**Product**
A robot-carried head that meters two-part adhesive, mixes it in a disposable static mixer and lays it as a bead. Machine builders fit it to their own dispensing cells.

**Why**
Their users lose time when mixed adhesive cures in the head, and scrap work when it drips or its ratio drifts.

**Performance**
- At least 10 ml a minute of mixed adhesive at 1:1.
- Ratio from 1:1 to 4:1, set in the controller, held within 2 %.
- Feeds up to 20 bar; up to 40 bar after metering, reported for each component.
- No drip between beads; a cell stop shuts the outlet.
- Nozzle within 0.5 mm of one fixed axis, change after change.
- Everything that mixed adhesive fills comes off without tools.

**Limits**
- Working size within 200 wide, 370 high and 120 mm deep, sensor leads included.
- Under 3 kg; robot acceleration to 10 m/s².
- 24 V, 18 W in steady running.
- Two shifts a day, indoors.
- The host's sensor cable may be tugged with 30 N.

**Must fit**
- Robot face: M5 holes in two rows 40 mm apart, at 0, 12.5, 37.5 and 50 mm along each.
- Feeds: G 1/8 ports to ISO 228, 6 mm tube.
- Air: 5 bar, two 4 mm tubes from the host's valve.
- Mixer: two-lug bayonet, 16 mm hub, 20 mm over the lugs, 8.8 mm socket, 4.8 mm tube with a tapered tip, 77 mm long.

**Business**
- 200 a year.
- A premium product: reliability comes before purchase price, but throwaway pieces should stay cheap.
- Made by a small precision machine shop. Its mills have three axes, and tooling money stretches to one small hand-loaded mould.

**Design reasoning**

**What the pressures ask for**

The robot's motion is the small load. Slide and pumps should weigh about 1.65 kg, so 10 m/s² on top of gravity gives 33 N. Pressure matters more. At 40 bar the mixer's 8.8 mm socket is pushed off with 243 N, and anything sealed round its 4.8 mm tube is pushed away with 72 N. Mixed adhesive also cures, so the pieces it fills must be few and easy to reach.

**Metering without pulses**

Piston dosers meter well, but their stroke ends and they must refill. Gear pumps run on, but fillers wear their teeth. I choose two progressive-cavity pumps, which run endlessly and can reverse to relieve the bead.

The rotor is a 4 mm round section set 0.45 mm off centre. The stator's slot is 3.82 mm wide with a 9 mm lead. A turn moves (18.34 - 12.57) mm² x 9 mm = 52 mm³, so two pumps at 120 rpm give 12 ml a minute. Three leads share the 40 bar.

Pressure alone needs 4 MPa x 52 mm³ / 2π = 0.033 N m. A 10 mN m motor through 51:1 at 70 % gives 0.35 N m. The rest is for stator friction, which must be measured. Against a shut poppet or a cured mixer that surplus could drive the pressure far past 40 bar, so the controller cuts both motors when either sensor reads 40 bar. The sensors reach 60 bar, because one whose range ended at 40 might never show it. The pressure at which the stators slip must be measured too, and the proof test set above it. A 512-line encoder on each motor lets the controller set the ratio.

**Letting the rotor orbit**

The rotor's axis circles 0.45 mm off the shaft's. Universal joints would stand in adhesive and wear, so a 1.8 mm spring-steel wire joins the two. Crimped at the shaft's lower end it would have 32 mm free, and bending would stress it to 6 x 193,000 x 0.45 x 0.9 / 32² = 458 MPa, reversing all day. I make the shaft hollow and anchor the wire near its top. That leaves 60 mm free and 130 MPa. Rated torque adds 306 MPa of shear. The 73 N of pressure on the rotor is well under the 270 N that would buckle the wire as a pin-ended column.

Two 686 bearings carry the shaft. With feed at 20 bar and outlet at 40, it is pushed up with 56.5 + 36.7 = 93 N, through a collar and both bearings onto a housing shoulder. Two polyethylene lip seals keep adhesive below them; inside the hollow shaft, retaining compound at the crimp stops it.

**Two pumps over one mixer**

Parallel 35 mm pumps would stand at least 35 mm apart, and each stream would need a steeply angled drilling, or a plugged cross-drilling where adhesive stands still. I tilt each pump 16 degrees instead, so a straight drilling runs from each outlet to the mixer. The streams leave the spout with 0.6 mm of metal between them.

With the pumps this far from the point where their axes meet, the angle has limits both ways. At 22 degrees the drives would span 213 mm, over the 200 allowed. At 10 degrees the mitre between the pumps would leave 0.3 mm of wall at the stator seat; at 16 it leaves 4.3 mm.

**Stopping the drip**

Stopping the pumps is not enough, because the mixer still holds pressure. A needle that closes downward would push out a last drop. I put a poppet below the mixer that closes upward and draws the adhesive back.

A 20 mm air cylinder pulls with 143 N at 5 bar. That is too harsh for a small printed seat, so the rod pulls through a 7.2 N/mm spring: the poppet lands with 20 N and is held with 24 N. At 40 bar the adhesive pushes back with 4 x (3.46 - 1.13) = 9 N.

With air alone, the poppet would stay open if the supply failed. A closing spring of 11.2 N/mm therefore stands under the piston. With the rod fully in it is still pressed together by 4.15 mm and pulls with 46 N: 24 N for the poppet spring, and 22 N to spare for the piston's friction. With the valve open it takes 73 N of the air's 157 N, and its wire carries about 820 MPa. That is near half the tensile strength of such thin stainless spring wire, so the spring must be preset and its fatigue life worked out before release. Its pockets in the floor and the piston make the cylinder 23.5 mm high instead of 20.5, and it is made to order.

The valve body is a Y. Its straight leg holds the poppet, and its side leg takes the mixer's tube in a radial O-ring, so no spring or weight has to press the joint shut. The Y is thrown away with the mixer. The worst hoop stress in its resin is about 14 MPa, at the O-ring groove.

**Holding the nozzle while the rest moves**

A moulded mixer makes a poor reference: 0.1 mm of tilt over its 10 mm grip becomes 0.7 mm at the tip. The nozzle therefore sits in a stainless tip holder on a fixed arm, with about 0.2 mm of play each way. The arm's crank is 7.8 x 14 mm. A thrust of 72 N puts 24 MPa in its root and moves the tip an estimated 0.1 mm.

The pump head slides up 48.5 mm to lift the tube from its 16 mm socket. A hinged head would swing the tube sideways in that socket. Rails straddle a 50 mm wide dog-leg plate, a T-block in its slot holds the head on, and a stop screw sets the working height. A wing screw locks it: 1 N m by hand gives about 1,000 N, and so 300 N of friction on two edges, against 72 + 33 N.

The slide leans 3.7 degrees from the mixer's axis. The tube's full diameter enters the narrow part of the socket only over the last 3.5 mm, where it drifts 0.23 mm within 0.25 mm of room. The slim plastic tube bends for any offset beyond that.

The actuator slides up 30 mm on the fixed arm, which frees the Y's nose from the tip holder.

**Materials and making**

Structure and housings are anodised 6061-T6, which keeps the mass down. At 200 a year they are milled from plate or turned from bar. The pump and seal housings and the lower drive sections share a 35 mm outside, so they come from one bar size. The manifold's 16-degree seats are milled on angle plates, which suits three-axis machines.

The shaft, rotor and stator sleeve are 316 stainless, and the rotor is hard chromed. The one mould makes the FKM stator, straight into its sleeve. The Y is printed in clear resin, because its crossing bores would need a costly tool.

**Bought parts, wires and hoses**

Gearmotors, bearings, seals, cylinder, fittings, mixer and pressure sensors are bought. Each drive has one eight-pole socket for motor and encoder. The two sensor leads pass between the pumps to a shared socket on the slide plate, and a steel bracket takes the pull of the host's cable. Swivel elbows turn the feed hoses upward, and two 4 mm tubes bring air to the cylinder.

**Building and servicing**

Each pump is built and tied together, then its drive is plugged on through a jaw coupling. Both pumps bolt to the manifold, and this unit goes on the slide plate over a round and a diamond pin. The manifold already sets the pumps' spacing, so their pin holes have 0.1 mm of play.

The arm is screwed to the dog-leg from behind. The dog-leg is then bolted to the robot, while its screws can be reached, and the actuator and head follow.

Pressure left in the mixer would throw the unlocked head upward and spray adhesive. Before a change the controller therefore stops the pumps and opens the poppet over a cup, and turns the pumps back if the mixer is blocked, until both sensors read zero. Only then does it tell the user to loosen the lock.

To change the mixer, loosen the lock, raise the head and lock it there, then twist the mixer off. Loosen the knob, raise the actuator and clamp it there, free the poppet's wing screw and pull out the Y. The valve must stand open, with the air on, whenever a new poppet is clamped. Without air the closing spring holds the coupling 0.5 mm too high, and the wing screw misses the ferrule's waist.

**Check against the brief**

- Flow: met by calculation, 12 ml a minute at 1:1. Thick adhesives must be tried in the mixer.
- Ratio: 1:1 to 4:1 is met by motor speed. The 2 % is to be tested.
- Pressure: the 20 and 40 bar sides are sized for it, and each stream has a sensor. The bought mixer is the exception: 40 bar puts about 13 MPa in its polypropylene tube, and its maker must confirm the rating. Proof and creep tests are due, above all on the resin Y.
- Drip and stop: seat force is met, 20 N against 9 N. Drip is to be tested. A cell stop shuts the poppet even without air, met by calculation: the closing spring's 46 N beats the poppet spring's 24 N and leaves 22 N for the piston's friction, which is to be measured.
- Nozzle: met by calculation, 0.3 mm with play and bending, if the Y's print error stays within the other 0.2 mm. That is to be measured.
- Tool-free change: met. The spout's face still needs a wipe.
- Size: met, 180 x 333 x about 100 mm with the leads.
- Mass: met, an estimated 2.3 kg.
- Acceleration: met; 33 N at 120 mm puts about 7 MPa in the slotted dog-leg, whose fatigue strength is about 97 MPa.
- Power: not shown yet. It is 17.7 W at the motors' rated 0.35 A, but stator friction may ask for more; if so, the stators' grip must be eased. Current peaks of 0.6 A a motor draw more.
- Duty: wire fatigue, the closing spring's life and the wear of stators and lip seals are to be tested.
- Cable pull: met, 106 MPa in the bracket, which yields at about 205 MPa.
- Interfaces: met; robot holes, ports, air fittings and bayonet have the brief's sizes. The lock's wings reach about 8 mm behind the robot's face, some 50 mm to the side of its holes, and the host must leave room there.
- Cost: not costed. A printed Y at every mixer change is the weak point, and must be quoted with its poppet and O-rings before release.

Amine hardeners can attack FKM, so each adhesive needs a soak test. Where FKM fails, stators and O-rings must change to another rubber.

The 40 bar cut-out and the pressure release belong to the controller's program. I won't release the head until both have been tried on it.

design.py (build123d, millimetres) builds the pieces and their assembly, and ends with product, the parts list, where each made piece names the folder of its shop programs. Its other words: bodies: what moves as one, the first standing still; joins: how the copies of a body hold; joints: a tree, each at 0 in the pose drawn; after: joints that move first; holds_by: the pair that keeps a setting, or hand, or load; flexible: thin and springy; stops: copies that meet at the end of a range; loops: pins that close a linkage; couples: gears, screws, belts and cables; followers: pushed along until they touch; springs: their two ends; cables: drawn only; order: each copy with the way it comes from, and how far; show: about six seconds of the product at work; stands: false if it is held, hung or bolted down; mounted: what a wall, door or bench holds; comes_out: pulls right out; along: threaded on before the wire is fixed; flexes: a piece that bends as the hinge; part_of: the larger machine; yearly: how many are made in a year; spec: the ratings, loads, sizes and flows of such a product; drives: what moves each axis; tools: tool points with their payload; unit: two parts of one bought reducer or screw. Part 1 of 3:

FILE: design.py
"""Dual dispensing valve end effector: two progressive-cavity pumps, a static mixer and an air-driven anti-drip valve."""
import math

from build123d import *


# ---------------------------------------------------------------- threads and fits
M2, M2_5, M3, M4, M5, M6 = (2, 0.4), (2.5, 0.45), (3, 0.5), (4, 0.7), (5, 0.8), (6, 1)  # diameter, pitch
G1_8 = (9.728, 0.907)  # feed ports, G 1/8 to ISO 228
SENSOR_THREAD, PLUG_THREAD, SOCKET_THREAD, BARREL_THREAD = (6, 0.75), (5, 0.5), (16, 0.75), (26, 1)
CLEARANCE = {M2: 2.2, M2_5: 2.7, M3: 3.4, M4: 4.5, M5: 5.5, M6: 6.6}
CAP_HEAD = {M2: (3.8, 1.5), M2_5: (4.5, 2), M3: (5.5, 2.5), M4: (7, 3), M5: (8.5, 4)}  # ISO 4762: head, key
LEAD_IN, BREAK = 0.5, 0.3  # chamfers
DOWEL_PLAY, PILOT_PLAY, SLIDE_PLAY, MOULDED_PLAY = 0.02, 0.04, 0.1, 0.2
CORD, GLAND_DEPTH, GROOVE_W = 1.5, 1.2, 2.1  # O-rings are squeezed by a fifth
FINE_CORD, FINE_DEPTH, FINE_W = 1, 0.8, 1.4
FEED_RING, SENSOR_RING, BLEED_RING = (9.5, CORD), (6, FINE_CORD), (4, FINE_CORD)  # bore, cord: chambered under a collar that seats on metal
GASKET, GASKET_SQUEEZE = 0.8, 0.15
SEATED = GASKET - GASKET_SQUEEZE  # the flat seal ring of an air fitting

# ---------------------------------------------------------------- pump head
APEX_Z, V_ANGLE = 77.5, 16  # the pump axes meet on the mixer axis
# Stations along a pump axis, from the apex.
W_END, W_HOUSING, W_SEAL, W_BEARING, W_SPACER, W_DRIVE, W_CAP, W_TOP = 31.5, 45, 109, 122.5, 148, 152.5, 216.5, 250
END_H, HOUSING_H, SEAL_H, BEARING_H = W_HOUSING - W_END, W_SEAL - W_HOUSING, W_BEARING - W_SEAL, W_SPACER - W_BEARING
SPACER_H, DRIVE_H, CAP_H = W_DRIVE - W_SPACER, W_CAP - W_DRIVE, W_TOP - W_CAP
PUMP_D, BARREL_D = 35, 29
FLAT_Y, RECESS_Y, W_RECESS = 14, 10, (55, 94)
MITRE_GAP = 0.05
W_INLET, INLET_DEPTH, FEED_H, FEED_REACH = 101, 7.5, 10.5, 18
W_BLEED, BLEED_SEAT, BLEED_FACE_D, BLEED_DEPTH = 104, 16.8, 8, 9.2
MOUNT_Z, MOUNT_X, DOWEL_X, DOWEL_D, DOWEL_L = 158, 11.7, 34.8, 5, 20
DOWEL_BORE = DOWEL_D + SLIDE_PLAY  # the manifold sets the span of the two pump housings, so their holes go over the pins with play
TIES, W_TIE_HEAD, TIE_DEPTH, TIE_BORE = [(x, y) for x in (-10, 10) for y in (-9.5, 9.5)], 143, 7, 5.8
END_SCREWS, END_SCREW_SINK, END_SCREW_DEPTH = [(-4.5, -8), (-4.5, 8)], 3.5, 7
FOOT_SCREWS, W_FOOT_HEAD, FOOT_SCREW_DEPTH = [(10.5, -6.5), (10.5, 6.5)], 28.3, 9.5
M3_BORE = 6
PIN_U, PIN_D, PIN_L = 13.5, 3, 6  # clocks each pump on the manifold
CHAMBER_D, OUTLET_D, OUTLET_RING = 9, 6, 6  # the outlet is wider than the rotor's orbit

# Pump element of 0.05 ml a turn, net of the room that the stator's grip takes; with the rotor's chrome it grips by 0.1 a side
ECCENTRIC, ROTOR_D, STATOR_LEAD, STAGES, ROTOR_GRIP = 0.45, 4, 9, 3, 0.18
ROTOR_LEAD, HELIX_L = STATOR_LEAD / 2, STATOR_LEAD * STAGES
W_STATOR, SLEEVE_D, SLEEVE_BORE, SLEEVE_RING, SLEEVE_LAND = 36, 12, 7.5, 9.5, 1.5
SLEEVE_L, W_SLEEVE = HELIX_L - SLIDE_PLAY, W_STATOR + SLIDE_PLAY  # the outlet pressure holds it against the pump housing's shoulder
SLEEVE_GROOVES = [SLEEVE_LAND + GROOVE_W / 2, SLEEVE_L - SLEEVE_LAND - GROOVE_W / 2]
MOUTH_D, MOUTH_RAMP, MOUTH_L = 12.8, 1.2, 6  # leads the O-rings in, and past the set screw's hole
W_KEY, SLEEVE_FLAT, SLEEVE_FLAT_L = 48, 5.6, 4
W_ROTOR, ROTOR_NECK_D, ROTOR_NECK_L, ROTOR_HEAD_L = 36.3, 2.6, 3.7, 6
ROTOR_L, W_WAIST = HELIX_L + ROTOR_NECK_L + ROTOR_HEAD_L, W_ROTOR + HELIX_L / 2
FLEX_D, FLEX_FLAT, FLEX_FLAT_L, CRIMP_D, SOCKET_L = 1.8, 0.7, 3, 4, 5  # each socket is crimped onto a flat of the wire

# Shaft, seals and bearings
W_SHAFT, SHAFT_D, SHAFT_COLLAR_D, SHAFT_COLLAR_L, W_STUB, STUB_D, STUB_FLAT, W_SHAFT_TOP = 105, 6, 8, 2.5, 136.5, 4, 1.5, 146
# The shaft is hollow, which leaves 60 of the wire free: the orbit bends it with 130 MPa and 2.5 N, and the rated torque twists it with 306 MPa.
SHAFT_BORE, W_ANCHOR = 2.8, 133
W_FLEX = W_ROTOR + ROTOR_L - SOCKET_L
FLEX_L, FLEX_FLATS = W_SHAFT_TOP - W_FLEX, (0, W_STUB - W_FLEX)
W_SOCKETS = (W_FLEX + SOCKET_L / 2, (W_ANCHOR + W_SHAFT_TOP) / 2)
FLEX_LEAN, FLEX_SWING = math.degrees(math.atan2(ECCENTRIC, W_SOCKETS[1] - W_SOCKETS[0])), 0.6
BEARING_D, BEARING_W, BEARING_SPIGOT, SHOULDER_D = 13, 5, 1.5, 11.6  # 686
W_RACE = W_BEARING + BEARING_SPIGOT
SHIM_T, CLIP_GROOVE_D, CLIP_T = 0.5, 5, 0.7
W_CLIP = W_RACE + 2 * BEARING_W + SHIM_T
LIP_D, LIP_W, SEAL_PILOT_D, SEAL_PILOT_L, THROAT_D, THROAT_TOP, COLLAR_ROOM_D = 10, 3, 14, 2, 6.6, 9, 11
GLAND_D, LIP_GRIP = 17.8, 0.15

# Drive
SPIGOT_D, W_SPIGOT, W_GRUB, GRUB_GROOVE_D, GRUB_GROOVE_W = 20, 139.5, 143, 19.6, 3.4
KEY_R, KEY_L = 8.5, 10  # the inner set screw stays in as the drive's key
ADAPTER_BORE, FLANGE_D, FLANGE_T, FLANGE_AF = 15, 30, 1.5, 27
THREAD_L, RELIEF_W, RELIEF_D, RELIEF_BORE = 7, 2, 24.6, 26.3
CONE = (5, 9.5)
WEB_Z, WEB_T, MOTOR_BORE, CAP_BORE, CAP_WALL, CAP_R = 9.5, 3, 22.4, 24, 4, 1.5
HUB_D, HUB_L, JAW_L, JAW_BORE, JAW_LEAD, STAR_LEG, STAR_GAP = 13.5, 7, 5.5, 6, 0.8, 2.6, 0.5
W_HUB = W_GRUB - HUB_L / 2  # its set screw is reached through the drive's set-screw hole
W_TOP_HUB = W_HUB + 2 * HUB_L + JAW_L + STAR_GAP
MOTOR_D, GEAR_L, MOTOR_L, ENCODER_D, ENCODER_L, GEAR_PILOT_D, GEAR_PCD, GEAR_RATIO = 22, 29, 32, 15, 6, 14, 18, 51
W_GEAR = W_DRIVE + WEB_Z + WEB_T
W_MOTOR = W_GEAR + GEAR_L
W_ENCODER = W_MOTOR + MOTOR_L
GEAR_SCREWS = [(GEAR_PCD / 2 * math.cos(a), GEAR_PCD / 2 * math.sin(a)) for a in map(math.radians, (90, 210, 330))]
TERMINAL_R, PIN_R, PIN_END = 9.3, 4.5, -7
MOTOR_PLUG, HEADER_WALL, HEADER_H, POLE_PITCH = (4.6, 6.6, 4.5), 0.8, 3, 2
SOCKET_HOLE, NUT_H = SOCKET_THREAD[0] + MOULDED_PLAY, 5.2

# Manifold, end plate and mixer
MANIFOLD_Z, NOSE_D, NOSE_L = 98, 12.8, 6
# The mixer seals radially on the spout's captive O-ring: 243 N at 40 bar, 10 MPa in its lugs
SPOUT_BORE, SPOUT_L, SPOUT_RING, SPOUT_LAND = 8.8, 4.4, 7, 0.8
SPOUT_D, SPOUT_ROOT, SPOUT_END = SPOUT_BORE - SLIDE_PLAY, SPOUT_BORE - 2 * FINE_DEPTH, -NOSE_L - SPOUT_L
SPOUT_GROOVE = (SPOUT_END + SPOUT_LAND, SPOUT_END + SPOUT_LAND + FINE_W)
WELL_D, WELL_DEPTH, CHANNEL_D, CHANNEL_U = 4, 7, 2, -1.5  # the two fluids stay apart down to the mixer
SENSOR_X, SENSOR_Z, SENSOR_POCKET_W, SENSOR_SEAT_Y, SENSOR_DEPTH, SENSOR_TAP_D = 8, 103, 10, 11, 6.5, 3
SENSOR_L, PLUG_GRIP, PLUG_L = 17, 4, 16  # each sensor ends in an M5 plug to IEC 61076-2-105
END_PLATE_T, END_PLATE_L, END_PLATE_SCREW_X, END_PLATE_DEPTH = 4.5, 48, 12.5, 6.3
HUB_OD, LUG_D, LUG_W, LUG_T, BAYONET_PLAY, LUG_STOP, LUG_ANGLE = 16, 20, 10, 2.8, 0.3, 5.3, 135  # two-lug bayonet of the mixer
LEDGE = LUG_T + MOULDED_PLAY
MIXER_D, MIXER_BORE, MIXER_TOP_Z, MIXER_CONE_Z, MIXER_TIP_Z, MIXER_TIP_D, ELEMENTS = 4.8, 3.5, 82, 32, 20.7, 1.6, 12

# ---------------------------------------------------------------- slide: x across the long leg, y along it, z out of the pumps' plane
SLIDE_AT, SLIDE_ANGLE = (-4.4, 195.4), 3.7
PLATE_W, PLATE_L, PLATE_CORNER = 84, 120, 5
PLATE_Z, LEG_Z, RAIL_Z, BACK_Z = 18.5, 28.5, 36.5, 38.5  # depths
LEG_W, LEG_TOP, LEG_R, LEG_INNER_R = 50, 98.7, 5, 2  # the inner corner keeps the cutter's radius
RAIL_RELIEF, RELIEF_Y = 2, (35.5, 40)
SLOT_Y, SLOT_L, SLOT_W, SLOT_THROUGH_W, SLOT_STEP = 13.5, 106, 16, 12, 4
BLOCK_L, BLOCK_SCREWS = 36, [(0, -10), (0, 10)]
# The slot leaves the block 70 of room; the mixer stands in the valve with 48.5 of that above it.
HEAD_LIFT = SLOT_Y + SLOT_L / 2 - BLOCK_L / 2
STOP_AT, STOP_DEPTH = (0, -(PLATE_L + CAP_HEAD[M5][0]) / 2), 7.2  # there the slide plate rests on a screw's head
M4_BORE, M4_SINK = 8, 4
SPARE_HOLES, SPARE_DEPTH, SPARE_SINK = [(0, -26.7), (0, -51.7)], 5.5, 6
PAD_W, PAD_SCREW_DEPTH, DOWEL_DEPTH = 10, 11.5, 8
EDGE_Z, EDGE_DEPTH, LOCK_SCREW_X, BRACKET_SCREW_X = 23.5, 9.5, (-32, -16), (14, 26)
LOCK_X, LOCK_H, LOCK_TAIL_X, LOCK_BEVEL, LOCK_CHAMFER, LOCK_Z, LOCK_PLAIN, LOCK_BORE = (-48, -26), 16, -9, (10, 7), 2, 33, 10, 7.5
LOCK_Y, LOCK_BLEND, LOCK_EDGE = -PLATE_L / 2 - LOCK_H / 2, 5, 0.8
SHEET_T, SHEET_R = 2, 2  # bend radius of one thickness
BRACKET_X, BRACKET_Z, BRACKET_TOP, BRACKET_CORNER, NOTCH_Y, NOTCH_D = (8, 47), (15, 28), -43, 3, -53, 5
JUNCTION_Y, JUNCTION_W, JUNCTION_L, POCKET_W, POCKET_DEPTH, POCKET_R = 40.2, 10, 16, 8.2, 9, 1.5
LEAD_D, LEAD_PITCH, CLIP_U, W_LEAD_CLIP, CLIP_SIZE, CLIP_WALL = 2, 2.2, -13.5, 112, 8, 0.6  # the sensor leads, behind pump B
JUNCTION_PITCH, JUNCTION_SCREW_Z, JUNCTION_BORE, JUNCTION_SINK, JUNCTION_DEPTH, WAY_W, WAY_DEPTH = 9.2, 23, 4.8, 2.7, 6, 5, 6
RIB_SLOT, RIB_DEPTH, CONTACT_X, CONTACT_PITCH, TAIL_L = (12.2, 2), 4, 2.8, 1.5, 3  # the block holds the socket by its ribs

# ---------------------------------------------------------------- valve: x toward the valve plate, y up the poppet, z as for the slide
VALVE_AT, VALVE_ANGLE = (1.2, 1.7), SLIDE_ANGLE - 30
SHORT_LEG_Y = (62, 122)
ROBOT_HOLES, ROBOT_BORE, ROBOT_SINK = [(x, y) for x in (-35, -22.5, 2.5, 15) for y in (72, 112)], 10, 5.5
ARM_X, ARM_TOP, ARM_HALF, ARM_TOP_R = (23, 35), 146, 19, 3
ARM_SCREWS, ARM_SCREW_DEPTH = [(sum(ARM_X) / 2, y) for y in (68, 92, 116)], 13.2
ARM_DOWELS, ARM_DOWEL_D, ARM_DOWEL_L = [(sum(ARM_X) / 2, y) for y in (76, 108)], 4, 10
TOE_X, TOE_Y, TOE_HALF, TOE_CHAMFER = -7, (8.5, 15.5), 7, 2.5
CRANK_OUT, CRANK_IN, CRANK_R, BLEND_R, SHOULDER_R = (59.5, 13.2), (51.5, 7.8), 4, 10, 2  # y where it leaves the plate, x where it meets the toe
HOLDER_D, HOLDER_CONE, HOLDER_TIP_D, HOLDER_SPIGOT_D, HOLDER_SPIGOT_L, BOND_PLAY = 9.5, 4, 5.5, 8, 3.5, 0.05
HOLDER_BORE, HOLDER_MOUTH = 5, 7  # the mouth catches a nose that is 1.2 off
HOLDER_TOP = TOE_Y[0] + HOLDER_SPIGOT_L
FORK_W = 5.2
BOLT_Y, ACTUATOR_LIFT, TONGUE_W, TONGUE_L, TONGUE_H = 77.5, 30, 12, 22, 3  # guide and travel
BACK_X, FLANGE_X, FLANGE_Y, ACTUATOR_HALF, FINGER_HALF, FINGER_Y, FINGER_CHAMFER = 17, -15.2, (86, 92), 13, 5, 72.3, 1.2
FINGER_X, FORK_Y, NIB, FINGER_OUT, FINGER_IN, FINGER_R = -3.2, (29.5, 33.9), (6, 45.7), (60.7, 8.5), (64, 10), 1.5
BOLT_HEAD_D, BOLT_RECESS_D, BOLT_RECESS, NECK_SLOT = 14, 14.5, 2.8, (10.6, 6.6, 2)  # for an M6 bolt to ISO 8678
CYLINDER_W, CYLINDER_H, CYLINDER_BORE, STROKE, ROD_D, PISTON_Y, PISTON_L = 32, 23.5, 20, 2.35, 6, 70.5, 7
CYLINDER_SCREWS, CYLINDER_SINK = [(x, z) for x in (-10.5, 12) for z in (-9, 9)], 3.2
TOP_PORT_X, FITTING_HOLE, SIDE_PORT, PORT_DEPTH, AIR_THREAD_L = -7, 8.5, (-8, 68.8), 4, 4
COUPLING_Y, COUPLING_D, COUPLING_W, COUPLING_FRONT, CLAMP_Y = (35.2, 44.7, 59.4), 8, 10, -9, 39.5
WASHER_T, KNOB_D, KNOB_HUB, KNOB_L = 1.6, 28, 2.4, 11.1

# The rod draws the coupling through a spring of 7.2 N/mm: the poppet lands with 20 N, and the rest of the stroke makes that 24
OVERTRAVEL, SPRING_WIRE, SPRING_D, SPRING_COILS, SPRING_FREE = 0.5, 0.8, 5.8, 4, 9.8
DRAW_D, DRAW_L, DRAW_HEAD, DRAW_THREAD_L, ROD_THREAD_L = 4, 10, (6, 3), 4, 5.5  # shoulder screw
CUP_BORE, CUP_DEPTH, KEY_HOLE, BUSH_L, BUSH_COLLAR, BUSH_GRIP = 6.1, 12.7, 2.5, 3, 0.8, 0.03
SPRING_L = DRAW_L - BUSH_L
# The closing spring, of 11.2 N/mm, draws the rod in when the air fails: with 73 N from the open end of the stroke, and 46 N at the shut end
CLOSER_WIRE, CLOSER_D, CLOSER_COILS, CLOSER_FREE, CLOSER_ROOM, CLOSER_SINKS = 1.4, 11.4, 3, 14, 12, (3, 4.5)  # sunk in the cylinder's floor and in the piston
CLOSER_L = sum(CLOSER_SINKS)
# The wing screw's chamfer seats between the flanks of the ferrule's waist, and so sets the poppet's height
FERRULE_D, FERRULE_L, WAIST_D, WAIST_L, CLAMP_R = 3.2, 6.6, 2.2, 3.6, 1.2
STEM_SLOT, STEM_SLOT_TOP, STEM_SLOT_R = FERRULE_D + SLIDE_PLAY, 43.8, 1.3

# Y valve
POPPET_D, MUSHROOM_D, MUSHROOM_H, SEAT_Y, SEAT_BORE, NOZZLE_BORE, NOZZLE_Y, NOZZLE_D = 1.2, 2.6, 0.8, 6.5, 2.1, 3.4, -0.5, 4.6
POPPET_Y = SEAT_Y - (STROKE - OVERTRAVEL) - MUSHROOM_H
POPPET_L = CLAMP_Y + FERRULE_L / 2 - POPPET_Y
VALVE_D, VALVE_NECK, VALVE_TOP = 7.5, FORK_W - MOULDED_PLAY, 34.8
BRANCH_Y, BRANCH_BORE, WEB_TOP, GUSSET_T = HOLDER_TOP + VALVE_NECK / 2, 1.6, 23, 3
STEM_RING_Y, GUIDE_D, GUIDE_WALL = 15.8, 3, 0.8
GUIDE_Y = STEM_RING_Y + FINE_W
# Its socket seals on the mixer's plain tube, so the head may stand 1 high or low; heights are from the mixer's tip.
CUP_D, CUP_TOP, CUP_RING, CUP_RING_Z, CUP_ROOM, CUP_LANDS, CUP_MOUTH = 9.6, 16.3, 4.5, 13.3, 1, (5.1, 5.3), 7.6

# ---------------------------------------------------------------- frames
FACING = Rot(90, 0, 0)
SLIDE = Pos(SLIDE_AT[0], 0, SLIDE_AT[1]) * FACING * Rot(0, 0, SLIDE_ANGLE)
VALVE = Pos(VALVE_AT[0], 0, VALVE_AT[1]) * FACING * Rot(0, 0, VALVE_ANGLE)
SIDES = (-1, 1)  # pump A, pump B
PUMPS = [Pos(0, 0, APEX_Z) * Rot(0, side * V_ANGLE, 0) for side in SIDES]
OUTWARD = [PUMPS[0] * Rot(0, 0, 180), PUMPS[1]]  # the same, with x away from the other pump
TO_X, TO_MINUS_X, TO_Y, TO_MINUS_Y, TO_MINUS_Z = Rot(0, 90, 0), Rot(0, -90, 0), Rot(-90, 0, 0), Rot(90, 0, 0), Rot(180, 0, 0)  # turn +z that way
ON_BASE, HANGING = (Align.CENTER, Align.CENTER, Align.MIN), (Align.CENTER, Align.CENTER, Align.MAX)


def point(frame, x=0, y=0, z=0):
    return tuple((frame * Pos(x, y, z)).position)


def way(frame, x=0, y=0, z=0):
    return tuple(Vector(point(frame, x, y, z)) - frame.position)


SHORT_LEG = SLIDE.inverse() * VALVE
MOUNT_HOLE, DOWEL_HOLE = (point((PUMPS[1] * Pos(0, 0, W_HOUSING)).inverse(), x, 0, MOUNT_Z) for x in (MOUNT_X, DOWEL_X))
PAD_SCREWS, PAD_DOWELS = ([point(SLIDE.inverse(), side * x, 0, MOUNT_Z)[:2] for side in SIDES] for x in (MOUNT_X, DOWEL_X))
SEATS = [Pos(0, 0, -MANIFOLD_Z) * frame * Pos(0, 0, W_END) for frame in OUTWARD]  # on the manifold
INLETS = [Pos(0, FLAT_Y, W_INLET) * TO_Y, Pos(0, -FLAT_Y, W_INLET) * TO_MINUS_Y]  # on a pump: for the feed, and plugged
FEEDS = [Pos(*point(frame, 0, FLAT_Y, W_INLET)) * TO_Y * Rot(0, 0, 180) for frame in PUMPS]  # the elbows look up to their hoses
AIR_PORTS = [VALVE * Pos(TOP_PORT_X, FLANGE_Y[0]) * TO_Y, VALVE * Pos(*SIDE_PORT, ACTUATOR_HALF)]
MIXER_TIP = (VALVE * TO_Y).inverse() * Pos(0, 0, MIXER_TIP_Z)  # on the valve body
JUNCTION_SCREW_Y = [JUNCTION_Y + side * JUNCTION_PITCH / 2 for side in SIDES]


# ---------------------------------------------------------------- features that several pieces share
def outline(plane, *corners):
    """A closed sketch through the corners (x, y), or (x, y, radius) where one is rounded."""
    with BuildSketch() as sketch:
        Polygon(*(corner[:2] for corner in corners), align=None)
        for x, y, radius in (corner for corner in corners if len(corner) == 3):
            fillet(sketch.vertices().sort_by_distance((x, y, 0))[0], radius)
    return plane * sketch.sketch


def half_section(*corners):
    """The sketch of a turned piece through the corners (diameter, z), or (diameter, z, chamfer)."""
    spots, points = [Vector(corner[0] / 2, corner[1]) for corner in corners], []
    for k, (corner, spot) in enumerate(zip(corners, spots)):
        neighbours = (spots[k - 1], spots[(k + 1) % len(spots)])
        points += [spot + (other - spot).normalized() * corner[2] for other in neighbours] if len(corner) == 3 else [spot]
    return outline(Plane.XZ, *((p.X, p.Y) for p in points))


def tap_drill(thread):
    return round((thread[0] - thread[1]) * 20) / 20


def drilled_depth(thread, depth):
    return depth + 2 * thread[1]


def hole(diameter, depth):
    Cylinder(diameter / 2, depth, align=HANGING, mode=Mode.SUBTRACT)


def tapped(thread, depth):
    hole(thread[0], depth)
    hole(tap_drill(thread), drilled_depth(thread, depth))


def counterbored(thread, bore, sink, depth):
    hole(bore, sink)
    hole(CLEARANCE[thread], depth)


def mitre(station):
    """The plane between the two pumps, for a piece of pump B that starts at that station."""
    return Plane((PUMPS[1] * Pos(0, 0, station)).inverse() * Plane.YZ.offset(MITRE_GAP).location)


# ---------------------------------------------------------------- bracket
def leg_corner(x, short_y):
    """Where the long leg's edge at x meets the short leg's edge at short_y."""
    start, along = point(SHORT_LEG, 0, short_y), way(SHORT_LEG, x=1)
    return x, start[1] + (x - start[0]) * along[1] / along[0]


def make_dog_leg_plate():
    thickness = BACK_Z - LEG_Z
    with BuildPart() as plate:
        ends = [point(SHORT_LEG, ARM_X[1], y)[:2] for y in SHORT_LEG_Y]
        extrude(outline(Plane.XY, (*leg_corner(-LEG_W / 2, SHORT_LEG_Y[0]), LEG_R), *ends, (*leg_corner(LEG_W / 2, SHORT_LEG_Y[1]), LEG_INNER_R),
                        (LEG_W / 2, LEG_TOP, LEG_R), (-LEG_W / 2, LEG_TOP, LEG_R)), thickness)
        for width, depth in ((SLOT_W, SLOT_STEP), (SLOT_THROUGH_W, thickness)):
            with BuildSketch(Plane.XY.offset(thickness)), Locations((0, SLOT_Y)):
                SlotCenterToCenter(SLOT_L - SLOT_W, width, rotation=90)
            extrude(amount=-depth, mode=Mode.SUBTRACT)
        with Locations(*(SHORT_LEG * Pos(x, y) * TO_MINUS_Z for x, y in ROBOT_HOLES)):  # eight M5 to the robot's carriage
            counterbored(M5, ROBOT_BORE, ROBOT_SINK, thickness)
        with Locations(*(SHORT_LEG * Pos(x, y, thickness) for x, y in ARM_SCREWS)):
            counterbored(M4, M4_BORE, M4_SINK, thickness)
        with Locations(*(SHORT_LEG * Pos(x, y) * TO_MINUS_Z for x, y in ARM_DOWELS)):
            hole(ARM_DOWEL_D + DOWEL_PLAY, ARM_DOWEL_L / 2 + LEAD_IN)
        with Locations(Pos(*STOP_AT) * TO_MINUS_Z):
            tapped(M5, STOP_DEPTH)
    return plate.part


def make_slide_plate():
    x, y, rail = PLATE_W / 2, PLATE_L / 2, (LEG_W + SLIDE_PLAY) / 2
    with BuildPart() as plate:
        with BuildSketch(Plane.XY.offset(PLATE_Z)) as blank:
            Rectangle(PLATE_W, PLATE_L)
            chamfer(blank.vertices(), PLATE_CORNER)
        extrude(amount=RAIL_Z - PLATE_Z)
        # The rails guide at their ends only.
        side = [(rail + LEAD_IN, -y), (rail, LEAD_IN - y), (rail, -RELIEF_Y[1]), (rail + RAIL_RELIEF, -RELIEF_Y[0], 6)]
        side += [(corner[0], -corner[1], *corner[2:]) for corner in reversed(side)]
        extrude(outline(Plane.XY.offset(LEG_Z), *side, *((-corner[0], *corner[1:]) for corner in reversed(side))), RAIL_Z - LEG_Z, mode=Mode.SUBTRACT)
        with BuildSketch(Plane.XY.offset(RECESS_Y)):  # a pad under each pump housing
            for screw, dowel in zip(PAD_SCREWS, PAD_DOWELS):
                SlotCenterPoint((Vector(screw) + Vector(dowel)) / 2, dowel, PAD_W)
        extrude(amount=PLATE_Z - RECESS_Y)
        with Locations(*(Pos(*at, RECESS_Y) * TO_MINUS_Z for at in PAD_SCREWS)):
            tapped(M5, PAD_SCREW_DEPTH)
        with Locations(*(Pos(*at, RECESS_Y) * TO_MINUS_Z for at in PAD_DOWELS)):
            hole(DOWEL_D, DOWEL_DEPTH)
        with Locations(*(Pos(*at, PLATE_Z) * TO_MINUS_Z for at in BLOCK_SCREWS)):
            counterbored(M4, M4_BORE, M4_SINK, LEG_Z - PLATE_Z)
        with Locations(*(Pos(*at, PLATE_Z) * TO_MINUS_Z for at in SPARE_HOLES)):
            tapped(M5, SPARE_DEPTH)
            Cone(0, SPARE_SINK / 2, SPARE_SINK / 2, align=HANGING, mode=Mode.SUBTRACT)
        with Locations(*(Pos(at, -y, EDGE_Z) * TO_MINUS_Y for at in LOCK_SCREW_X + BRACKET_SCREW_X)):
            tapped(M4, EDGE_DEPTH)
        with Locations(*(Pos(x, at, JUNCTION_SCREW_Z) * TO_X for at in JUNCTION_SCREW_Y)):
            tapped(M2_5, JUNCTION_DEPTH)
    return plate.part


def make_slide_block():
    thickness, head = BACK_Z - LEG_Z, SLOT_STEP - SLIDE_PLAY
    with BuildPart() as block:
        for width, depth in ((SLOT_W, head), (SLOT_THROUGH_W, thickness)):
            with BuildSketch(Plane.XY.offset(thickness)):
                SlotCenterToCenter(BLOCK_L - SLOT_W, width - 2 * SLIDE_PLAY, rotation=90)
            extrude(amount=-depth)
        chamfer(block.faces().sort_by(Axis.Z)[0].edges(), LEAD_IN)
        with Locations(*((*at, thickness) for at in BLOCK_SCREWS)):
            hole(M4[0], thickness)
    return block.part


def make_lock_block():
    (outer, inner), step, c = LOCK_X, LEG_Z - BREAK, LOCK_CHAMFER
    with BuildPart() as block:
        # Drawn in x and z, and run along the slide.
        extrude(outline(Plane.XZ, (outer + LOCK_BEVEL[0], PLATE_Z, LOCK_BLEND), (LOCK_TAIL_X, PLATE_Z), (LOCK_TAIL_X, step), (inner, step, 2), (inner, BACK_Z - c), (inner - c, BACK_Z),
                        (outer + c, BACK_Z), (outer, BACK_Z - c), (outer, PLATE_Z + LOCK_BEVEL[1])), LOCK_H / 2, both=True)
        chamfer(block.faces().sort_by(Axis.Y)[0].edges(), LOCK_EDGE)
        with Locations(*(Pos(x, -LOCK_H / 2, EDGE_Z) * TO_MINUS_Y for x in LOCK_SCREW_X)):
            counterbored(M4, LOCK_BORE, M4_SINK, LOCK_H)
        with Locations(Pos(outer, 0, LOCK_Z) * TO_MINUS_X):
            hole(CLEARANCE[M5], LOCK_PLAIN)
            hole(M5[0], inner - outer)
    return block.part


def make_sensor_block():
    depth = RAIL_Z - PLATE_Z
    with BuildPart() as block:
        Box(JUNCTION_W, JUNCTION_L, depth, align=(Align.MIN, Align.CENTER, Align.MIN))
        with BuildSketch(Plane.XY.offset(depth)):  # pocket for the socket
            RectangleRounded(2 * POCKET_W, POCKET_W, POCKET_R)
        extrude(amount=-POCKET_DEPTH, mode=Mode.SUBTRACT)
        with BuildSketch(Plane.YZ), Locations((0, depth - POCKET_DEPTH / 2)):
            SlotOverall(*RIB_SLOT)
        extrude(amount=RIB_DEPTH, mode=Mode.SUBTRACT)
        Box(2 * WAY_DEPTH, WAY_W, depth, align=ON_BASE, mode=Mode.SUBTRACT)  # room for its tails and leads
        with Locations(*(Pos(JUNCTION_W, y - JUNCTION_Y, JUNCTION_SCREW_Z - PLATE_Z) * TO_X for y in JUNCTION_SCREW_Y)):
            counterbored(M2_5, JUNCTION_BORE, JUNCTION_SINK, JUNCTION_W)
    return block.part


def make_sensor_bracket():
    (tail, outer), (front, back), under, c = BRACKET_X, BRACKET_Z, -PLATE_L / 2, BRACKET_CORNER
    with BuildPart() as bracket:
        extrude(outline(Plane.XY.offset(front), (tail, under - SHEET_T), (outer, under - SHEET_T, SHEET_R + SHEET_T), (outer, BRACKET_TOP), (outer - SHEET_T, BRACKET_TOP),
                        (outer - SHEET_T, under, SHEET_R), (tail, under)), back - front)
        chamfer(bracket.edges().filter_by(Axis.X).group_by(Axis.Y)[-1], c)
        with BuildSketch(Plane.YZ.offset(outer)), Locations((NOTCH_Y, front)):  # notch for the sensor cable's tie
            SlotCenterToCenter(NOTCH_D, NOTCH_D, rotation=90)
        extrude(amount=-SHEET_T, mode=Mode.SUBTRACT)
        with Locations(*(Pos(x, under, EDGE_Z) * TO_Y for x in BRACKET_SCREW_X)):
            hole(CLEARANCE[M4], SHEET_T)
    return bracket.part


# ---------------------------------------------------------------- valve arms
def make_valve_plate():
    (inner, outer), (low, high) = ARM_X, SHORT_LEG_Y
    with BuildPart() as plate:
        extrude(outline(Plane.XY, (TOE_X, TOE_Y[0]), (CRANK_OUT[1], TOE_Y[0], CRANK_R), (outer, CRANK_OUT[0]), (outer, ARM_TOP), (inner, ARM_TOP), (inner, CRANK_IN[0]),
                        (CRANK_IN[1], TOE_Y[1], CRANK_R), (TOE_X, TOE_Y[1])), LEG_Z, both=True)
        # Seen along the short leg: a narrow crank, a wide plate, and a foot that reaches the dog-leg.
        extrude(outline(Plane.YZ, (0, -TOE_HALF), (low, -TOE_HALF, BLEND_R), (low, -ARM_HALF, SHOULDER_R), (ARM_TOP, -ARM_HALF, ARM_TOP_R), (ARM_TOP, LEG_Z - BLEND_R, ARM_TOP_R),
                        (high + BLEND_R, LEG_Z - BLEND_R), (high + BLEND_R, LEG_Z), (low, LEG_Z), (low, TOE_HALF, BLEND_R), (0, TOE_HALF)), outer, both=True, mode=Mode.INTERSECT)
        with Locations(Pos(outer, high + BLEND_R, LEG_Z) * TO_X):
            hole(2 * BLEND_R, outer - inner)
        chamfer(plate.edges().filter_by(Axis.Y).group_by(Axis.X)[0], TOE_CHAMFER)
        for length, width, depth in ((TONGUE_L - TONGUE_W, TONGUE_W, TONGUE_H), (0, CLEARANCE[M6], outer - inner)):  # guide groove, bolt slot
            with BuildSketch(Plane.YZ.offset(inner)), Locations((BOLT_Y + ACTUATOR_LIFT / 2, 0)):
                SlotCenterToCenter(ACTUATOR_LIFT + length, width)
            extrude(amount=depth, mode=Mode.SUBTRACT)
        with Locations(Pos(0, TOE_Y[0]) * TO_MINUS_Y):
            hole(HOLDER_SPIGOT_D, TOE_Y[1] - TOE_Y[0])
        with BuildSketch(Plane.YZ), Locations((HOLDER_TOP + FORK_W, 0)):  # cradle for the valve's branch
            SlotCenterToCenter(FORK_W, FORK_W)
        extrude(amount=TOE_X, mode=Mode.SUBTRACT)
        with Locations(*((x, y, LEG_Z) for x, y in ARM_SCREWS)):
            tapped(M4, ARM_SCREW_DEPTH)
        with Locations(*((x, y, LEG_Z) for x, y in ARM_DOWELS)):
            hole(ARM_DOWEL_D, ARM_DOWEL_L / 2)
    return plate.part


def make_actuator_bracket():
    face, (under, top), blend = ARM_X[0], FLANGE_Y, ACTUATOR_HALF - FINGER_HALF
    with BuildPart() as bracket:
        extrude(outline(Plane.XY, (FINGER_X, FORK_Y[0]), (FINGER_OUT[1], FORK_Y[0]), (face, FINGER_OUT[0]), (face, top), (FLANGE_X, top), (FLANGE_X, under), (BACK_X, under, FINGER_R),
                        (BACK_X, FINGER_IN[0]), (FINGER_IN[1], NIB[1], 2 * FINGER_R), NIB, (NIB[0], FORK_Y[1], FINGER_R), (FINGER_X, FORK_Y[1])), ACTUATOR_HALF, both=True)
        with BuildSketch(Plane.YZ), Locations(*((FINGER_Y / 2, side * ACTUATOR_HALF) for side in SIDES)):  # the finger is narrower than the cylinder's seat
            SlotOverall(FINGER_Y, 2 * blend)
        extrude(amount=face, both=True, mode=Mode.SUBTRACT)
        for end in (FLANGE_X, FINGER_X):
            chamfer(bracket.edges().filter_by(Axis.Y).filter_by_position(Axis.X, end - 0.01, end + 0.01), FINGER_CHAMFER)
        with BuildSketch(Plane.YZ.offset(face)), Locations((BOLT_Y, 0)):
            SlotCenterToCenter(TONGUE_L - TONGUE_W, TONGUE_W - SLIDE_PLAY)
        extrude(amount=TONGUE_H - BREAK)
        chamfer(bracket.faces().sort_by(Axis.X)[-1].edges(), LEAD_IN)
        with BuildSketch(Plane.YZ.offset(BACK_X)), Locations((BOLT_Y, 0)):  # holds the bolt's square neck
            RectangleRounded(*NECK_SLOT)
        extrude(amount=face + TONGUE_H - BACK_X, mode=Mode.SUBTRACT)
        with Locations(Pos(BACK_X, BOLT_Y) * TO_MINUS_X):
            hole(BOLT_RECESS_D, BOLT_RECESS)
        with Locations((FORK_W / 2, sum(FORK_Y) / 2)):  # fork for the valve's neck
            Box(2 * FORK_W, FORK_Y[1] - FORK_Y[0], FORK_W, align=(Align.MAX, Align.CENTER, Align.CENTER), mode=Mode.SUBTRACT)
        with Locations(Pos(TOP_PORT_X, top) * TO_Y):
            hole(FITTING_HOLE, top - under)
        with Locations(*(Pos(x, top, z) * TO_Y for x, z in CYLINDER_SCREWS)):
            counterbored(M3, M3_BORE, CYLINDER_SINK, top - under)
    return bracket.part


def make_tip_holder():
    spigot, funnel = HOLDER_SPIGOT_D - BOND_PLAY, (HOLDER_MOUTH - HOLDER_BORE) / 2 / math.tan(math.radians(30))
    with BuildPart() as holder:
        revolve(half_section((HOLDER_BORE, 0), (HOLDER_TIP_D, 0), (HOLDER_D, HOLDER_CONE), (HOLDER_D, TOE_Y[0]), (spigot, TOE_Y[0]), (spigot, HOLDER_TOP, 0.2), (HOLDER_MOUTH, HOLDER_TOP),
                             (HOLDER_BORE, HOLDER_TOP - funnel)), Axis.Z)
    return holder.part


def make_poppet_coupling():
    block, top, half = COUPLING_Y[1] - COUPLING_Y[0], COUPLING_Y[2] - BUSH_COLLAR - COUPLING_Y[0], COUPLING_W / 2
    with BuildPart() as coupling:
        with BuildSketch(Plane.XZ) as square, Locations((0, (COUPLING_FRONT + half) / 2)):
            Rectangle(COUPLING_W, half - COUPLING_FRONT)
            chamfer(square.vertices(), 2 * BREAK)
        extrude(amount=-block)
        with Locations(Pos(0, top) * TO_Y):  # cup for the spring, and a way for the shoulder screw's key
            Cylinder(COUPLING_D / 2, top - block, align=HANGING)
            hole(CUP_BORE, CUP_DEPTH)
            hole(KEY_HOLE, top)
        with BuildSketch(Plane.YZ.offset(STEM_SLOT / 2)):  # the poppet's ferrule slides in from the side
            RectangleRounded(2 * (STEM_SLOT_TOP - COUPLING_Y[0]), STEM_SLOT, STEM_SLOT_R)
        extrude(amount=-COUPLING_W, mode=Mode.SUBTRACT)
        with Locations(Pos(0, CLAMP_Y - COUPLING_Y[0], COUPLING_FRONT) * TO_MINUS_Z):
            hole(M5[0], -COUPLING_FRONT)
            hole(tap_drill(M5), STEM_SLOT / 2 - COUPLING_FRONT)
    return coupling.part


def make_spring_bush():
    """Shuts the coupling's cup, and slides on the shoulder screw."""
    spigot, bore, collar = CUP_BORE + BUSH_GRIP, DRAW_D + PILOT_PLAY, BUSH_L - BUSH_COLLAR
    with BuildPart() as bush:
        revolve(half_section((bore, 0), (spigot, 0, 0.2), (spigot, collar), (COUPLING_D, collar), (COUPLING_D, BUSH_L), (bore, BUSH_L)), Axis.Z)
    return bush.part


def make_poppet_spring():
    return make_ring(SPRING_D - 2 * SPRING_WIRE, SPRING_D, SPRING_L)


# ---------------------------------------------------------------- Y valve, thrown away with the mixer
def make_valve_body():
    """The barrel stands on the tip holder and under the fork; the branch lies in the toe's cradle, in line with the mixer's thrust."""
    nose, cap, cone = HOLDER_BORE - MOULDED_PLAY, FORK_Y[1] + MOULDED_PLAY, MIXER_CONE_Z - MIXER_TIP_Z
    along = lambda height: (height - MIXER_TIP.position.Z) / way(MIXER_TIP, z=1)[2]
    knee, web = (point(MIXER_TIP, z=along(height)) for height in (BRANCH_Y, WEB_TOP))
    groove, (low, high) = MIXER_D + 2 * GLAND_DEPTH, (CUP_RING_Z + side * GROOVE_W / 2 for side in SIDES)
    with BuildPart() as body:
        revolve(half_section((0, NOZZLE_Y), (NOZZLE_D, NOZZLE_Y), (nose, SEAT_Y), (nose, HOLDER_TOP), (VALVE_D, HOLDER_TOP), (VALVE_D, FORK_Y[0]), (0, FORK_Y[0])), Axis.Z)
        with Locations((0, 0, FORK_Y[0])):  # a square neck keys it in the fork
            Box(VALVE_NECK, VALVE_NECK, cap - FORK_Y[0], align=ON_BASE)
        with Locations((0, 0, cap)):
            Cylinder(VALVE_D / 2, VALVE_TOP - cap, align=ON_BASE)
        with Locations(Pos(0, 0, BRANCH_Y) * TO_MINUS_X):
            Cylinder(VALVE_NECK / 2, VALVE_NECK / 2 - knee[0], align=ON_BASE)
        extrude(outline(Plane.XZ, (0, BRANCH_Y), (0, WEB_TOP), (web[0], WEB_TOP), (knee[0], BRANCH_Y)), GUSSET_T / 2, both=True)
        add(MIXER_TIP * revolve(half_section((0, along(BRANCH_Y)), (VALVE_NECK - LEAD_IN, along(BRANCH_Y)), (CUP_D, cone), (CUP_D, CUP_TOP, BREAK), (0, CUP_TOP)), Axis.Z, mode=Mode.PRIVATE))
        add(MIXER_TIP * revolve(half_section((0, along(BRANCH_Y) - LEAD_IN), (MIXER_TIP_D - MOULDED_PLAY, along(BRANCH_Y) - LEAD_IN), (MIXER_TIP_D, -CUP_ROOM), (CUP_LANDS[0], cone - CUP_ROOM),
                                             (CUP_LANDS[0], low), (groove, low), (groove, high), (CUP_LANDS[1], high), (CUP_LANDS[1], high + LEAD_IN), (CUP_MOUTH, CUP_TOP), (0, CUP_TOP)),
                                Axis.Z, mode=Mode.PRIVATE), mode=Mode.SUBTRACT)
        with Locations(Pos(0, 0, BRANCH_Y) * TO_X):
            hole(BRANCH_BORE, -knee[0])
        with Locations((0, 0, VALVE_TOP)):
            hole(GUIDE_D + SLIDE_PLAY, VALVE_TOP - GUIDE_Y)
            hole(POPPET_D + 2 * FINE_DEPTH, VALVE_TOP - STEM_RING_Y)
        with Locations(Pos(0, 0, NOZZLE_Y) * TO_MINUS_Z):
            hole(NOZZLE_BORE, SEAT_Y - NOZZLE_Y)
            hole(SEAT_BORE, STEM_RING_Y - NOZZLE_Y)
    return body.part


def make_stem_guide():
    """Bonded into the barrel, behind the stem's O-ring."""
    return make_ring(GUIDE_D - 2 * GUIDE_WALL, GUIDE_D, VALVE_TOP - GUIDE_Y)


def make_poppet():
    """The cylinder pulls its mushroom up against the seat."""
    with BuildPart() as poppet:
        revolve(half_section((0, 0), (MUSHROOM_D, 0, 0.4), (MUSHROOM_D, MUSHROOM_H), (POPPET_D, MUSHROOM_H), (POPPET_D, POPPET_L, 0.2), (0, POPPET_L)), Axis.Z)
    return poppet.part


def make_poppet_ferrule():
    """Crimped on at its waist, flush with the poppet's end."""
    end, waist, flank = FERRULE_L / 2, WAIST_L / 2, (WAIST_L + FERRULE_D - WAIST_D) / 2
    with BuildPart() as ferrule:
        revolve(half_section((POPPET_D, -end), (FERRULE_D, -end), (FERRULE_D, -flank), (WAIST_D, -waist), (WAIST_D, waist), (FERRULE_D, flank), (FERRULE_D, end, BREAK), (POPPET_D, end)), Axis.Z)
    return ferrule.part


# ---------------------------------------------------------------- pump head
def make_manifold():
    seat, (low, high) = SEATS[1], SPOUT_GROOVE
    with BuildPart() as manifold:
        with Locations(seat):
            Cylinder(PUMP_D / 2, W_END, align=HANGING)
        Box(PUMP_D, 2 * FLAT_Y, W_END, align=(Align.MIN, Align.CENTER, Align.MIN), mode=Mode.INTERSECT)
        mirror(about=Plane.YZ)
        revolve(half_section((0, 0), (0, SPOUT_END), (SPOUT_D, SPOUT_END, BREAK), (SPOUT_D, low), (SPOUT_ROOT, low), (SPOUT_ROOT, high), (SPOUT_D, high), (SPOUT_D, -NOSE_L),
                             (NOSE_D, -NOSE_L, BREAK), (NOSE_D, 0)), Axis.Z)
        with Locations(*SEATS):
            hole(WELL_D, WELL_DEPTH)
            with Locations((CHANNEL_U, 0)):
                hole(CHANNEL_D, W_END)
            with Locations((PIN_U, 0)):
                hole(PIN_D, PIN_L / 2)
            with Locations(*(Pos(x, y, W_FOOT_HEAD - W_END - 10) * TO_MINUS_Z for x, y in FOOT_SCREWS)):
                counterbored(M3, M3_BORE, 10, W_END)
        height = SENSOR_Z - MANIFOLD_Z
        with BuildSketch(Plane.XZ.offset(-SENSOR_SEAT_Y)), Locations(*((side * SENSOR_X, 0) for side in SIDES)):
            SlotCenterToCenter(2 * height, SENSOR_POCKET_W, rotation=90)
        extrude(amount=SENSOR_SEAT_Y - FLAT_Y, mode=Mode.SUBTRACT)
        with Locations(*(Pos(side * SENSOR_X, SENSOR_SEAT_Y, height) * TO_Y for side in SIDES)):
            tapped(SENSOR_THREAD, SENSOR_DEPTH)
            hole(SENSOR_TAP_D, SENSOR_SEAT_Y)
        with Locations(*(Pos(side * END_PLATE_SCREW_X, 0) * TO_MINUS_Z for side in SIDES)):
            tapped(M3, END_PLATE_DEPTH)
    return manifold.part


def make_mixer_end_plate():
    with BuildPart() as plate:
        with BuildSketch():
            SlotOverall(END_PLATE_L, PUMP_D)
            Rectangle(END_PLATE_L + 1, 2 * FLAT_Y, mode=Mode.INTERSECT)
            Circle((HUB_OD + BAYONET_PLAY) / 2, mode=Mode.SUBTRACT)
            RectangleRounded(LUG_W + 1, LUG_D + 1, 1.5, rotation=LUG_ANGLE, mode=Mode.SUBTRACT)  # the lugs pass here, then turn a quarter
        extrude(amount=-END_PLATE_T)
        with BuildSketch():  # the lugs' track, with a stop at its end
            Circle((LUG_D + BAYONET_PLAY) / 2)
            with PolarLocations(0, 2, LUG_ANGLE), Locations((0, LUG_STOP)):
                Rectangle(LUG_D, LUG_D, align=Align.MIN, mode=Mode.SUBTRACT)
        extrude(amount=-LEDGE, mode=Mode.SUBTRACT)
        with Locations(*((side * END_PLATE_SCREW_X, 0) for side in SIDES)):
            hole(CLEARANCE[M3], END_PLATE_T)
    return plate.part


def make_housing_end():
    floor, gland = W_STATOR - W_END, OUTLET_RING + 2 * CORD
    with BuildPart() as end:
        revolve(half_section((gland, 0), (PUMP_D, 0), (PUMP_D, END_H), (MOUTH_D, END_H), (SLEEVE_D, END_H - MOUTH_RAMP), (SLEEVE_D, floor), (OUTLET_D, floor), (OUTLET_D, GLAND_DEPTH),
                             (gland, GLAND_DEPTH)), Axis.Z)
        Box(2 * PUMP_D, 2 * FLAT_Y, END_H, align=ON_BASE, mode=Mode.INTERSECT)
        split(bisect_by=mitre(W_END))
        with Locations(*(Pos(*at) * TO_MINUS_Z for at in END_SCREWS)):
            counterbored(M3, M3_BORE, END_SCREW_SINK, END_H)
        with Locations(*((*at, END_H) for at in FOOT_SCREWS)):
            hole(CLEARANCE[M3], END_H)
        with Locations(Pos(PIN_U, 0) * TO_MINUS_Z):
            hole(PIN_D + SLIDE_PLAY, PIN_L / 2 + LEAD_IN)
    return end.part


def make_right_pump_housing():
    top, seat = HOUSING_H, W_STATOR + HELIX_L - W_HOUSING
    low, high = (w - W_HOUSING for w in W_RECESS)
    with BuildPart() as housing:
        revolve(half_section((MOUTH_D, 0), (PUMP_D, 0), (PUMP_D, top), (GLAND_D, top), (GLAND_D, top - GLAND_DEPTH), (SEAL_PILOT_D, top - GLAND_DEPTH), (SEAL_PILOT_D, top - SEAL_PILOT_L),
                             (CHAMBER_D, top - SEAL_PILOT_L), (CHAMBER_D, seat), (SLEEVE_D, seat), (SLEEVE_D, MOUTH_L + MOUTH_RAMP), (MOUTH_D, MOUTH_L)), Axis.Z)
        flank = [(FLAT_Y, 0), (FLAT_Y, low - (FLAT_Y - RECESS_Y)), (RECESS_Y, low), (RECESS_Y, high), (FLAT_Y, high), (FLAT_Y, top)]
        extrude(outline(Plane.YZ, *flank, *((-y, z) for y, z in reversed(flank))), PUMP_D, both=True, mode=Mode.INTERSECT)
        split(bisect_by=mitre(W_HOUSING))
        with Locations(*(Pos(0, 0, -W_HOUSING) * port for port in INLETS)):
            hole(G1_8[0], INLET_DEPTH)
            hole(tap_drill(G1_8), FLAT_Y)
        with Locations(Pos(PUMP_D / 2, 0, W_BLEED - W_HOUSING) * TO_X):
            hole(BLEED_FACE_D, PUMP_D / 2 - BLEED_SEAT)
            hole(M4[0], PUMP_D / 2 - BLEED_SEAT + BLEED_DEPTH)
            hole(tap_drill(M4), PUMP_D / 2)
        for at, diameter in ((MOUNT_HOLE, CLEARANCE[M5]), (DOWEL_HOLE, DOWEL_BORE)):
            with Locations(Pos(at[0], RECESS_Y, at[2]) * TO_Y):
                hole(diameter, 2 * RECESS_Y)
        with Locations(Pos(0, -FLAT_Y, W_KEY - W_HOUSING) * TO_MINUS_Y):  # set screw that keys the stator
            hole(M3[0], FLAT_Y)
        with Locations(*((*at, top) for at in TIES)):
            tapped(M3, TIE_DEPTH)
        for places, depth in ((END_SCREWS, END_SCREW_DEPTH), (FOOT_SCREWS, FOOT_SCREW_DEPTH)):
            with Locations(*(Pos(*at) * TO_MINUS_Z for at in places)):
                tapped(M3, depth)
    return housing.part


def make_left_pump_housing():
    with BuildPart() as housing:
        add(make_right_pump_housing())
        mirror(about=Plane.YZ, mode=Mode.REPLACE)
    return housing.part


def make_lower_seal_housing():
    pilot, spigot, top, end = SEAL_PILOT_D - PILOT_PLAY, BEARING_D - PILOT_PLAY, SEAL_H + BEARING_SPIGOT, 0.1 - SEAL_PILOT_L
    seals = 2 * LIP_W - SEAL_PILOT_L
    with BuildPart() as housing:
        revolve(half_section((LIP_D, end, BREAK), (pilot, end, BREAK), (pilot, 0), (PUMP_D, 0), (PUMP_D, SEAL_H, BREAK), (spigot, SEAL_H), (spigot, top, BREAK), (COLLAR_ROOM_D, top),
                             (COLLAR_ROOM_D, THROAT_TOP), (THROAT_D, THROAT_TOP), (THROAT_D, seals), (LIP_D, seals)), Axis.Z)
        for side in SIDES:  # the pump housing's flats run out here
            extrude(outline(Plane.YZ, (side * FLAT_Y, 0), (side * PUMP_D / 2, SEAL_H), (side * PUMP_D, 0)), PUMP_D, both=True, mode=Mode.SUBTRACT)
        with Locations(*((*at, SEAL_H) for at in TIES)):
            hole(CLEARANCE[M3], SEAL_H)
    return housing.part

def make_upper_seal_housing():
    top, shoulder, floor = BEARING_H, BEARING_SPIGOT + 2 * BEARING_W, W_SPIGOT - LEAD_IN - W_BEARING
    with BuildPart() as housing:
        revolve(half_section((BEARING_D, 0, LEAD_IN), (PUMP_D, 0, BREAK), (PUMP_D, top, BREAK), (SPIGOT_D, top, BREAK), (SPIGOT_D, floor), (SHOULDER_D, floor), (SHOULDER_D, shoulder), (BEARING_D, shoulder)), Axis.Z)
        with Locations(*((*at, top) for at in TIES)):
            counterbored(M3, TIE_BORE, W_SPACER - W_TIE_HEAD, top)
        with Locations(*(Pos(side * PUMP_D / 2, 0, W_GRUB - W_BEARING) * turn for side, turn in zip(SIDES, (TO_MINUS_X, TO_X)))):
            hole(M3[0], PUMP_D / 2)
    return housing.part


def make_spacer_ring():
    bore, room, floor = SPIGOT_D + SLIDE_PLAY, FLANGE_D + LEAD_IN, SPACER_H - FLANGE_T - SLIDE_PLAY
    with BuildPart() as ring:
        revolve(half_section((bore, 0), (PUMP_D, 0, BREAK), (PUMP_D, SPACER_H, BREAK), (room, SPACER_H), (room, floor), (bore, floor, BREAK)), Axis.Z)
    return ring.part


def make_drive_adapter():
    """Hidden between the drive and the seal housing; z = 0 is the top of its flange."""
    spigot, end, groove = SPIGOT_D - PILOT_PLAY, W_SPIGOT - W_DRIVE, [W_GRUB - W_DRIVE + side * GRUB_GROOVE_W / 2 for side in SIDES]
    with BuildPart() as adapter:
        revolve(half_section((ADAPTER_BORE, end, LEAD_IN), (spigot, end, LEAD_IN), (spigot, groove[0]), (GRUB_GROOVE_D, groove[0]), (GRUB_GROOVE_D, groove[1]), (spigot, groove[1]), (spigot, -FLANGE_T),
                             (FLANGE_D, -FLANGE_T), (FLANGE_D, 0), (RELIEF_D, 0), (RELIEF_D, RELIEF_W), (BARREL_THREAD[0], RELIEF_W), (BARREL_THREAD[0], THREAD_L, 0.7), (ADAPTER_BORE, THREAD_L)), Axis.Z)
        Box(2 * FLANGE_D, FLANGE_AF, 2 * FLANGE_D, mode=Mode.INTERSECT)  # spanner flats
        with BuildSketch(Plane.YZ.offset(SLIDE_PLAY - KEY_R)), Locations((0, end)):  # keyway
            SlotCenterToCenter(2 * (W_GRUB + LEAD_IN - W_SPIGOT), M3[0] + SLIDE_PLAY, rotation=90)
        extrude(amount=-SPIGOT_D, mode=Mode.SUBTRACT)
    return adapter.part


def make_lower_drive_section():
    thread, top, seat, relief = BARREL_THREAD[0], DRIVE_H + THREAD_L, WEB_Z + WEB_T, WEB_Z - RELIEF_W
    with BuildPart() as section:
        revolve(half_section((thread, 0), (PUMP_D, 0, BREAK), (PUMP_D, CONE[0]), (BARREL_D, CONE[1]), (BARREL_D, DRIVE_H), (RELIEF_D, DRIVE_H), (RELIEF_D, DRIVE_H + RELIEF_W), (thread, DRIVE_H + RELIEF_W),
                             (thread, top, 0.7), (MOTOR_BORE, top, BREAK), (MOTOR_BORE, seat), (GEAR_PILOT_D, seat, BREAK), (GEAR_PILOT_D, WEB_Z), (RELIEF_BORE, WEB_Z), (RELIEF_BORE, relief), (thread, relief)), Axis.Z)
        with Locations(*((*at, seat) for at in GEAR_SCREWS)):
            hole(CLEARANCE[M2], WEB_T)
    return section.part


def make_upper_drive_section():
    thread, roof, relief = BARREL_THREAD[0], CAP_H - CAP_WALL, WEB_Z - RELIEF_W
    with BuildPart() as section:
        revolve(half_section((thread, 0), (BARREL_D, 0, 0.2), (BARREL_D, CAP_H), (SOCKET_HOLE, CAP_H), (SOCKET_HOLE, roof, LEAD_IN), (CAP_BORE, roof), (CAP_BORE, WEB_Z), (RELIEF_BORE, WEB_Z),
                             (RELIEF_BORE, relief), (thread, relief)), Axis.Z)
        fillet(section.faces().sort_by(Axis.Z)[-1].outer_wire().edges(), CAP_R)
    return section.part


def make_coupling_hub():
    with BuildPart() as hub:
        revolve(half_section((STUB_D, 0, BREAK), (HUB_D, 0, BREAK), (HUB_D, HUB_L), (STUB_D, HUB_L)), Axis.Z)
        with BuildSketch(Plane.XY.offset(HUB_L)):  # two jaws, in opposite quarters
            with PolarLocations(0, 2), Locations((STAR_LEG / 2, STAR_LEG / 2)):
                Rectangle(HUB_D, HUB_D, align=Align.MIN)
            Circle(HUB_D / 2, mode=Mode.INTERSECT)
            Circle(JAW_BORE / 2, mode=Mode.SUBTRACT)
        extrude(amount=JAW_L)
        chamfer(hub.edges().group_by(Axis.Z)[-1].filter_by(GeomType.LINE), JAW_LEAD)
        with Locations(Pos(HUB_D / 2, 0, HUB_L / 2) * TO_X):
            hole(M3[0], HUB_D / 2)
    return hub.part


def make_drive_shaft():
    race, clip, anchor, stub, top = (w - W_SHAFT for w in (W_RACE, W_CLIP, W_ANCHOR, W_STUB, W_SHAFT_TOP))
    collar, groove, end = race - SHAFT_COLLAR_L, clip + CLIP_T + 0.05, STUB_D - 0.02
    with BuildPart() as shaft:
        revolve(half_section((SHAFT_BORE, 0), (SHAFT_D, 0, LEAD_IN), (SHAFT_D, collar), (SHAFT_COLLAR_D, collar), (SHAFT_COLLAR_D, race), (SHAFT_D, race), (SHAFT_D, clip), (CLIP_GROOVE_D, clip),
                             (CLIP_GROOVE_D, groove), (SHAFT_D, groove), (SHAFT_D, stub, BREAK), (end, stub), (end, top, BREAK), (FLEX_D, top), (FLEX_D, anchor + 0.2), (SHAFT_BORE, anchor)), Axis.Z)
        with Locations((STUB_FLAT, 0, W_HUB - W_SHAFT)):
            Box(STUB_D, STUB_D, HUB_L, align=(Align.MIN, Align.CENTER, Align.MIN), mode=Mode.SUBTRACT)
    return shaft.part


def make_flexible_shaft():
    """Straight as made. Fitted, it bends to a flat S"""
    with BuildPart() as wire:
        Cylinder(FLEX_D / 2, FLEX_L, align=ON_BASE)
        with Locations(*((FLEX_FLAT, 0, z) for z in FLEX_FLATS)):
            Box(FLEX_D, FLEX_D, FLEX_FLAT_L, align=(Align.MIN, Align.CENTER, Align.MIN), mode=Mode.SUBTRACT)
    return wire.part


def twisted(face, rise, angle):
    return Solid.extrude_linear_with_rotation(face, (0, 0, 0), (0, 0, rise), angle)


def make_rotor():
    with BuildSketch() as lobe, Locations((ECCENTRIC, 0)):
        Circle(ROTOR_D / 2)
    neck, head = ROTOR_NECK_D, ROTOR_L - ROTOR_HEAD_L
    with BuildPart() as rotor:
        with Locations(*((0, 0, k * ROTOR_LEAD) for k in range(2 * STAGES))):
            add(twisted(lobe.face(), ROTOR_LEAD, 360))
        revolve(half_section((0, HELIX_L), (neck, HELIX_L), (neck, head), (CRIMP_D, head), (CRIMP_D, ROTOR_L, BREAK), (0, ROTOR_L)), Axis.Z)
        with Locations((0, 0, ROTOR_L)):
            hole(FLEX_D, SOCKET_L)
    return rotor.part
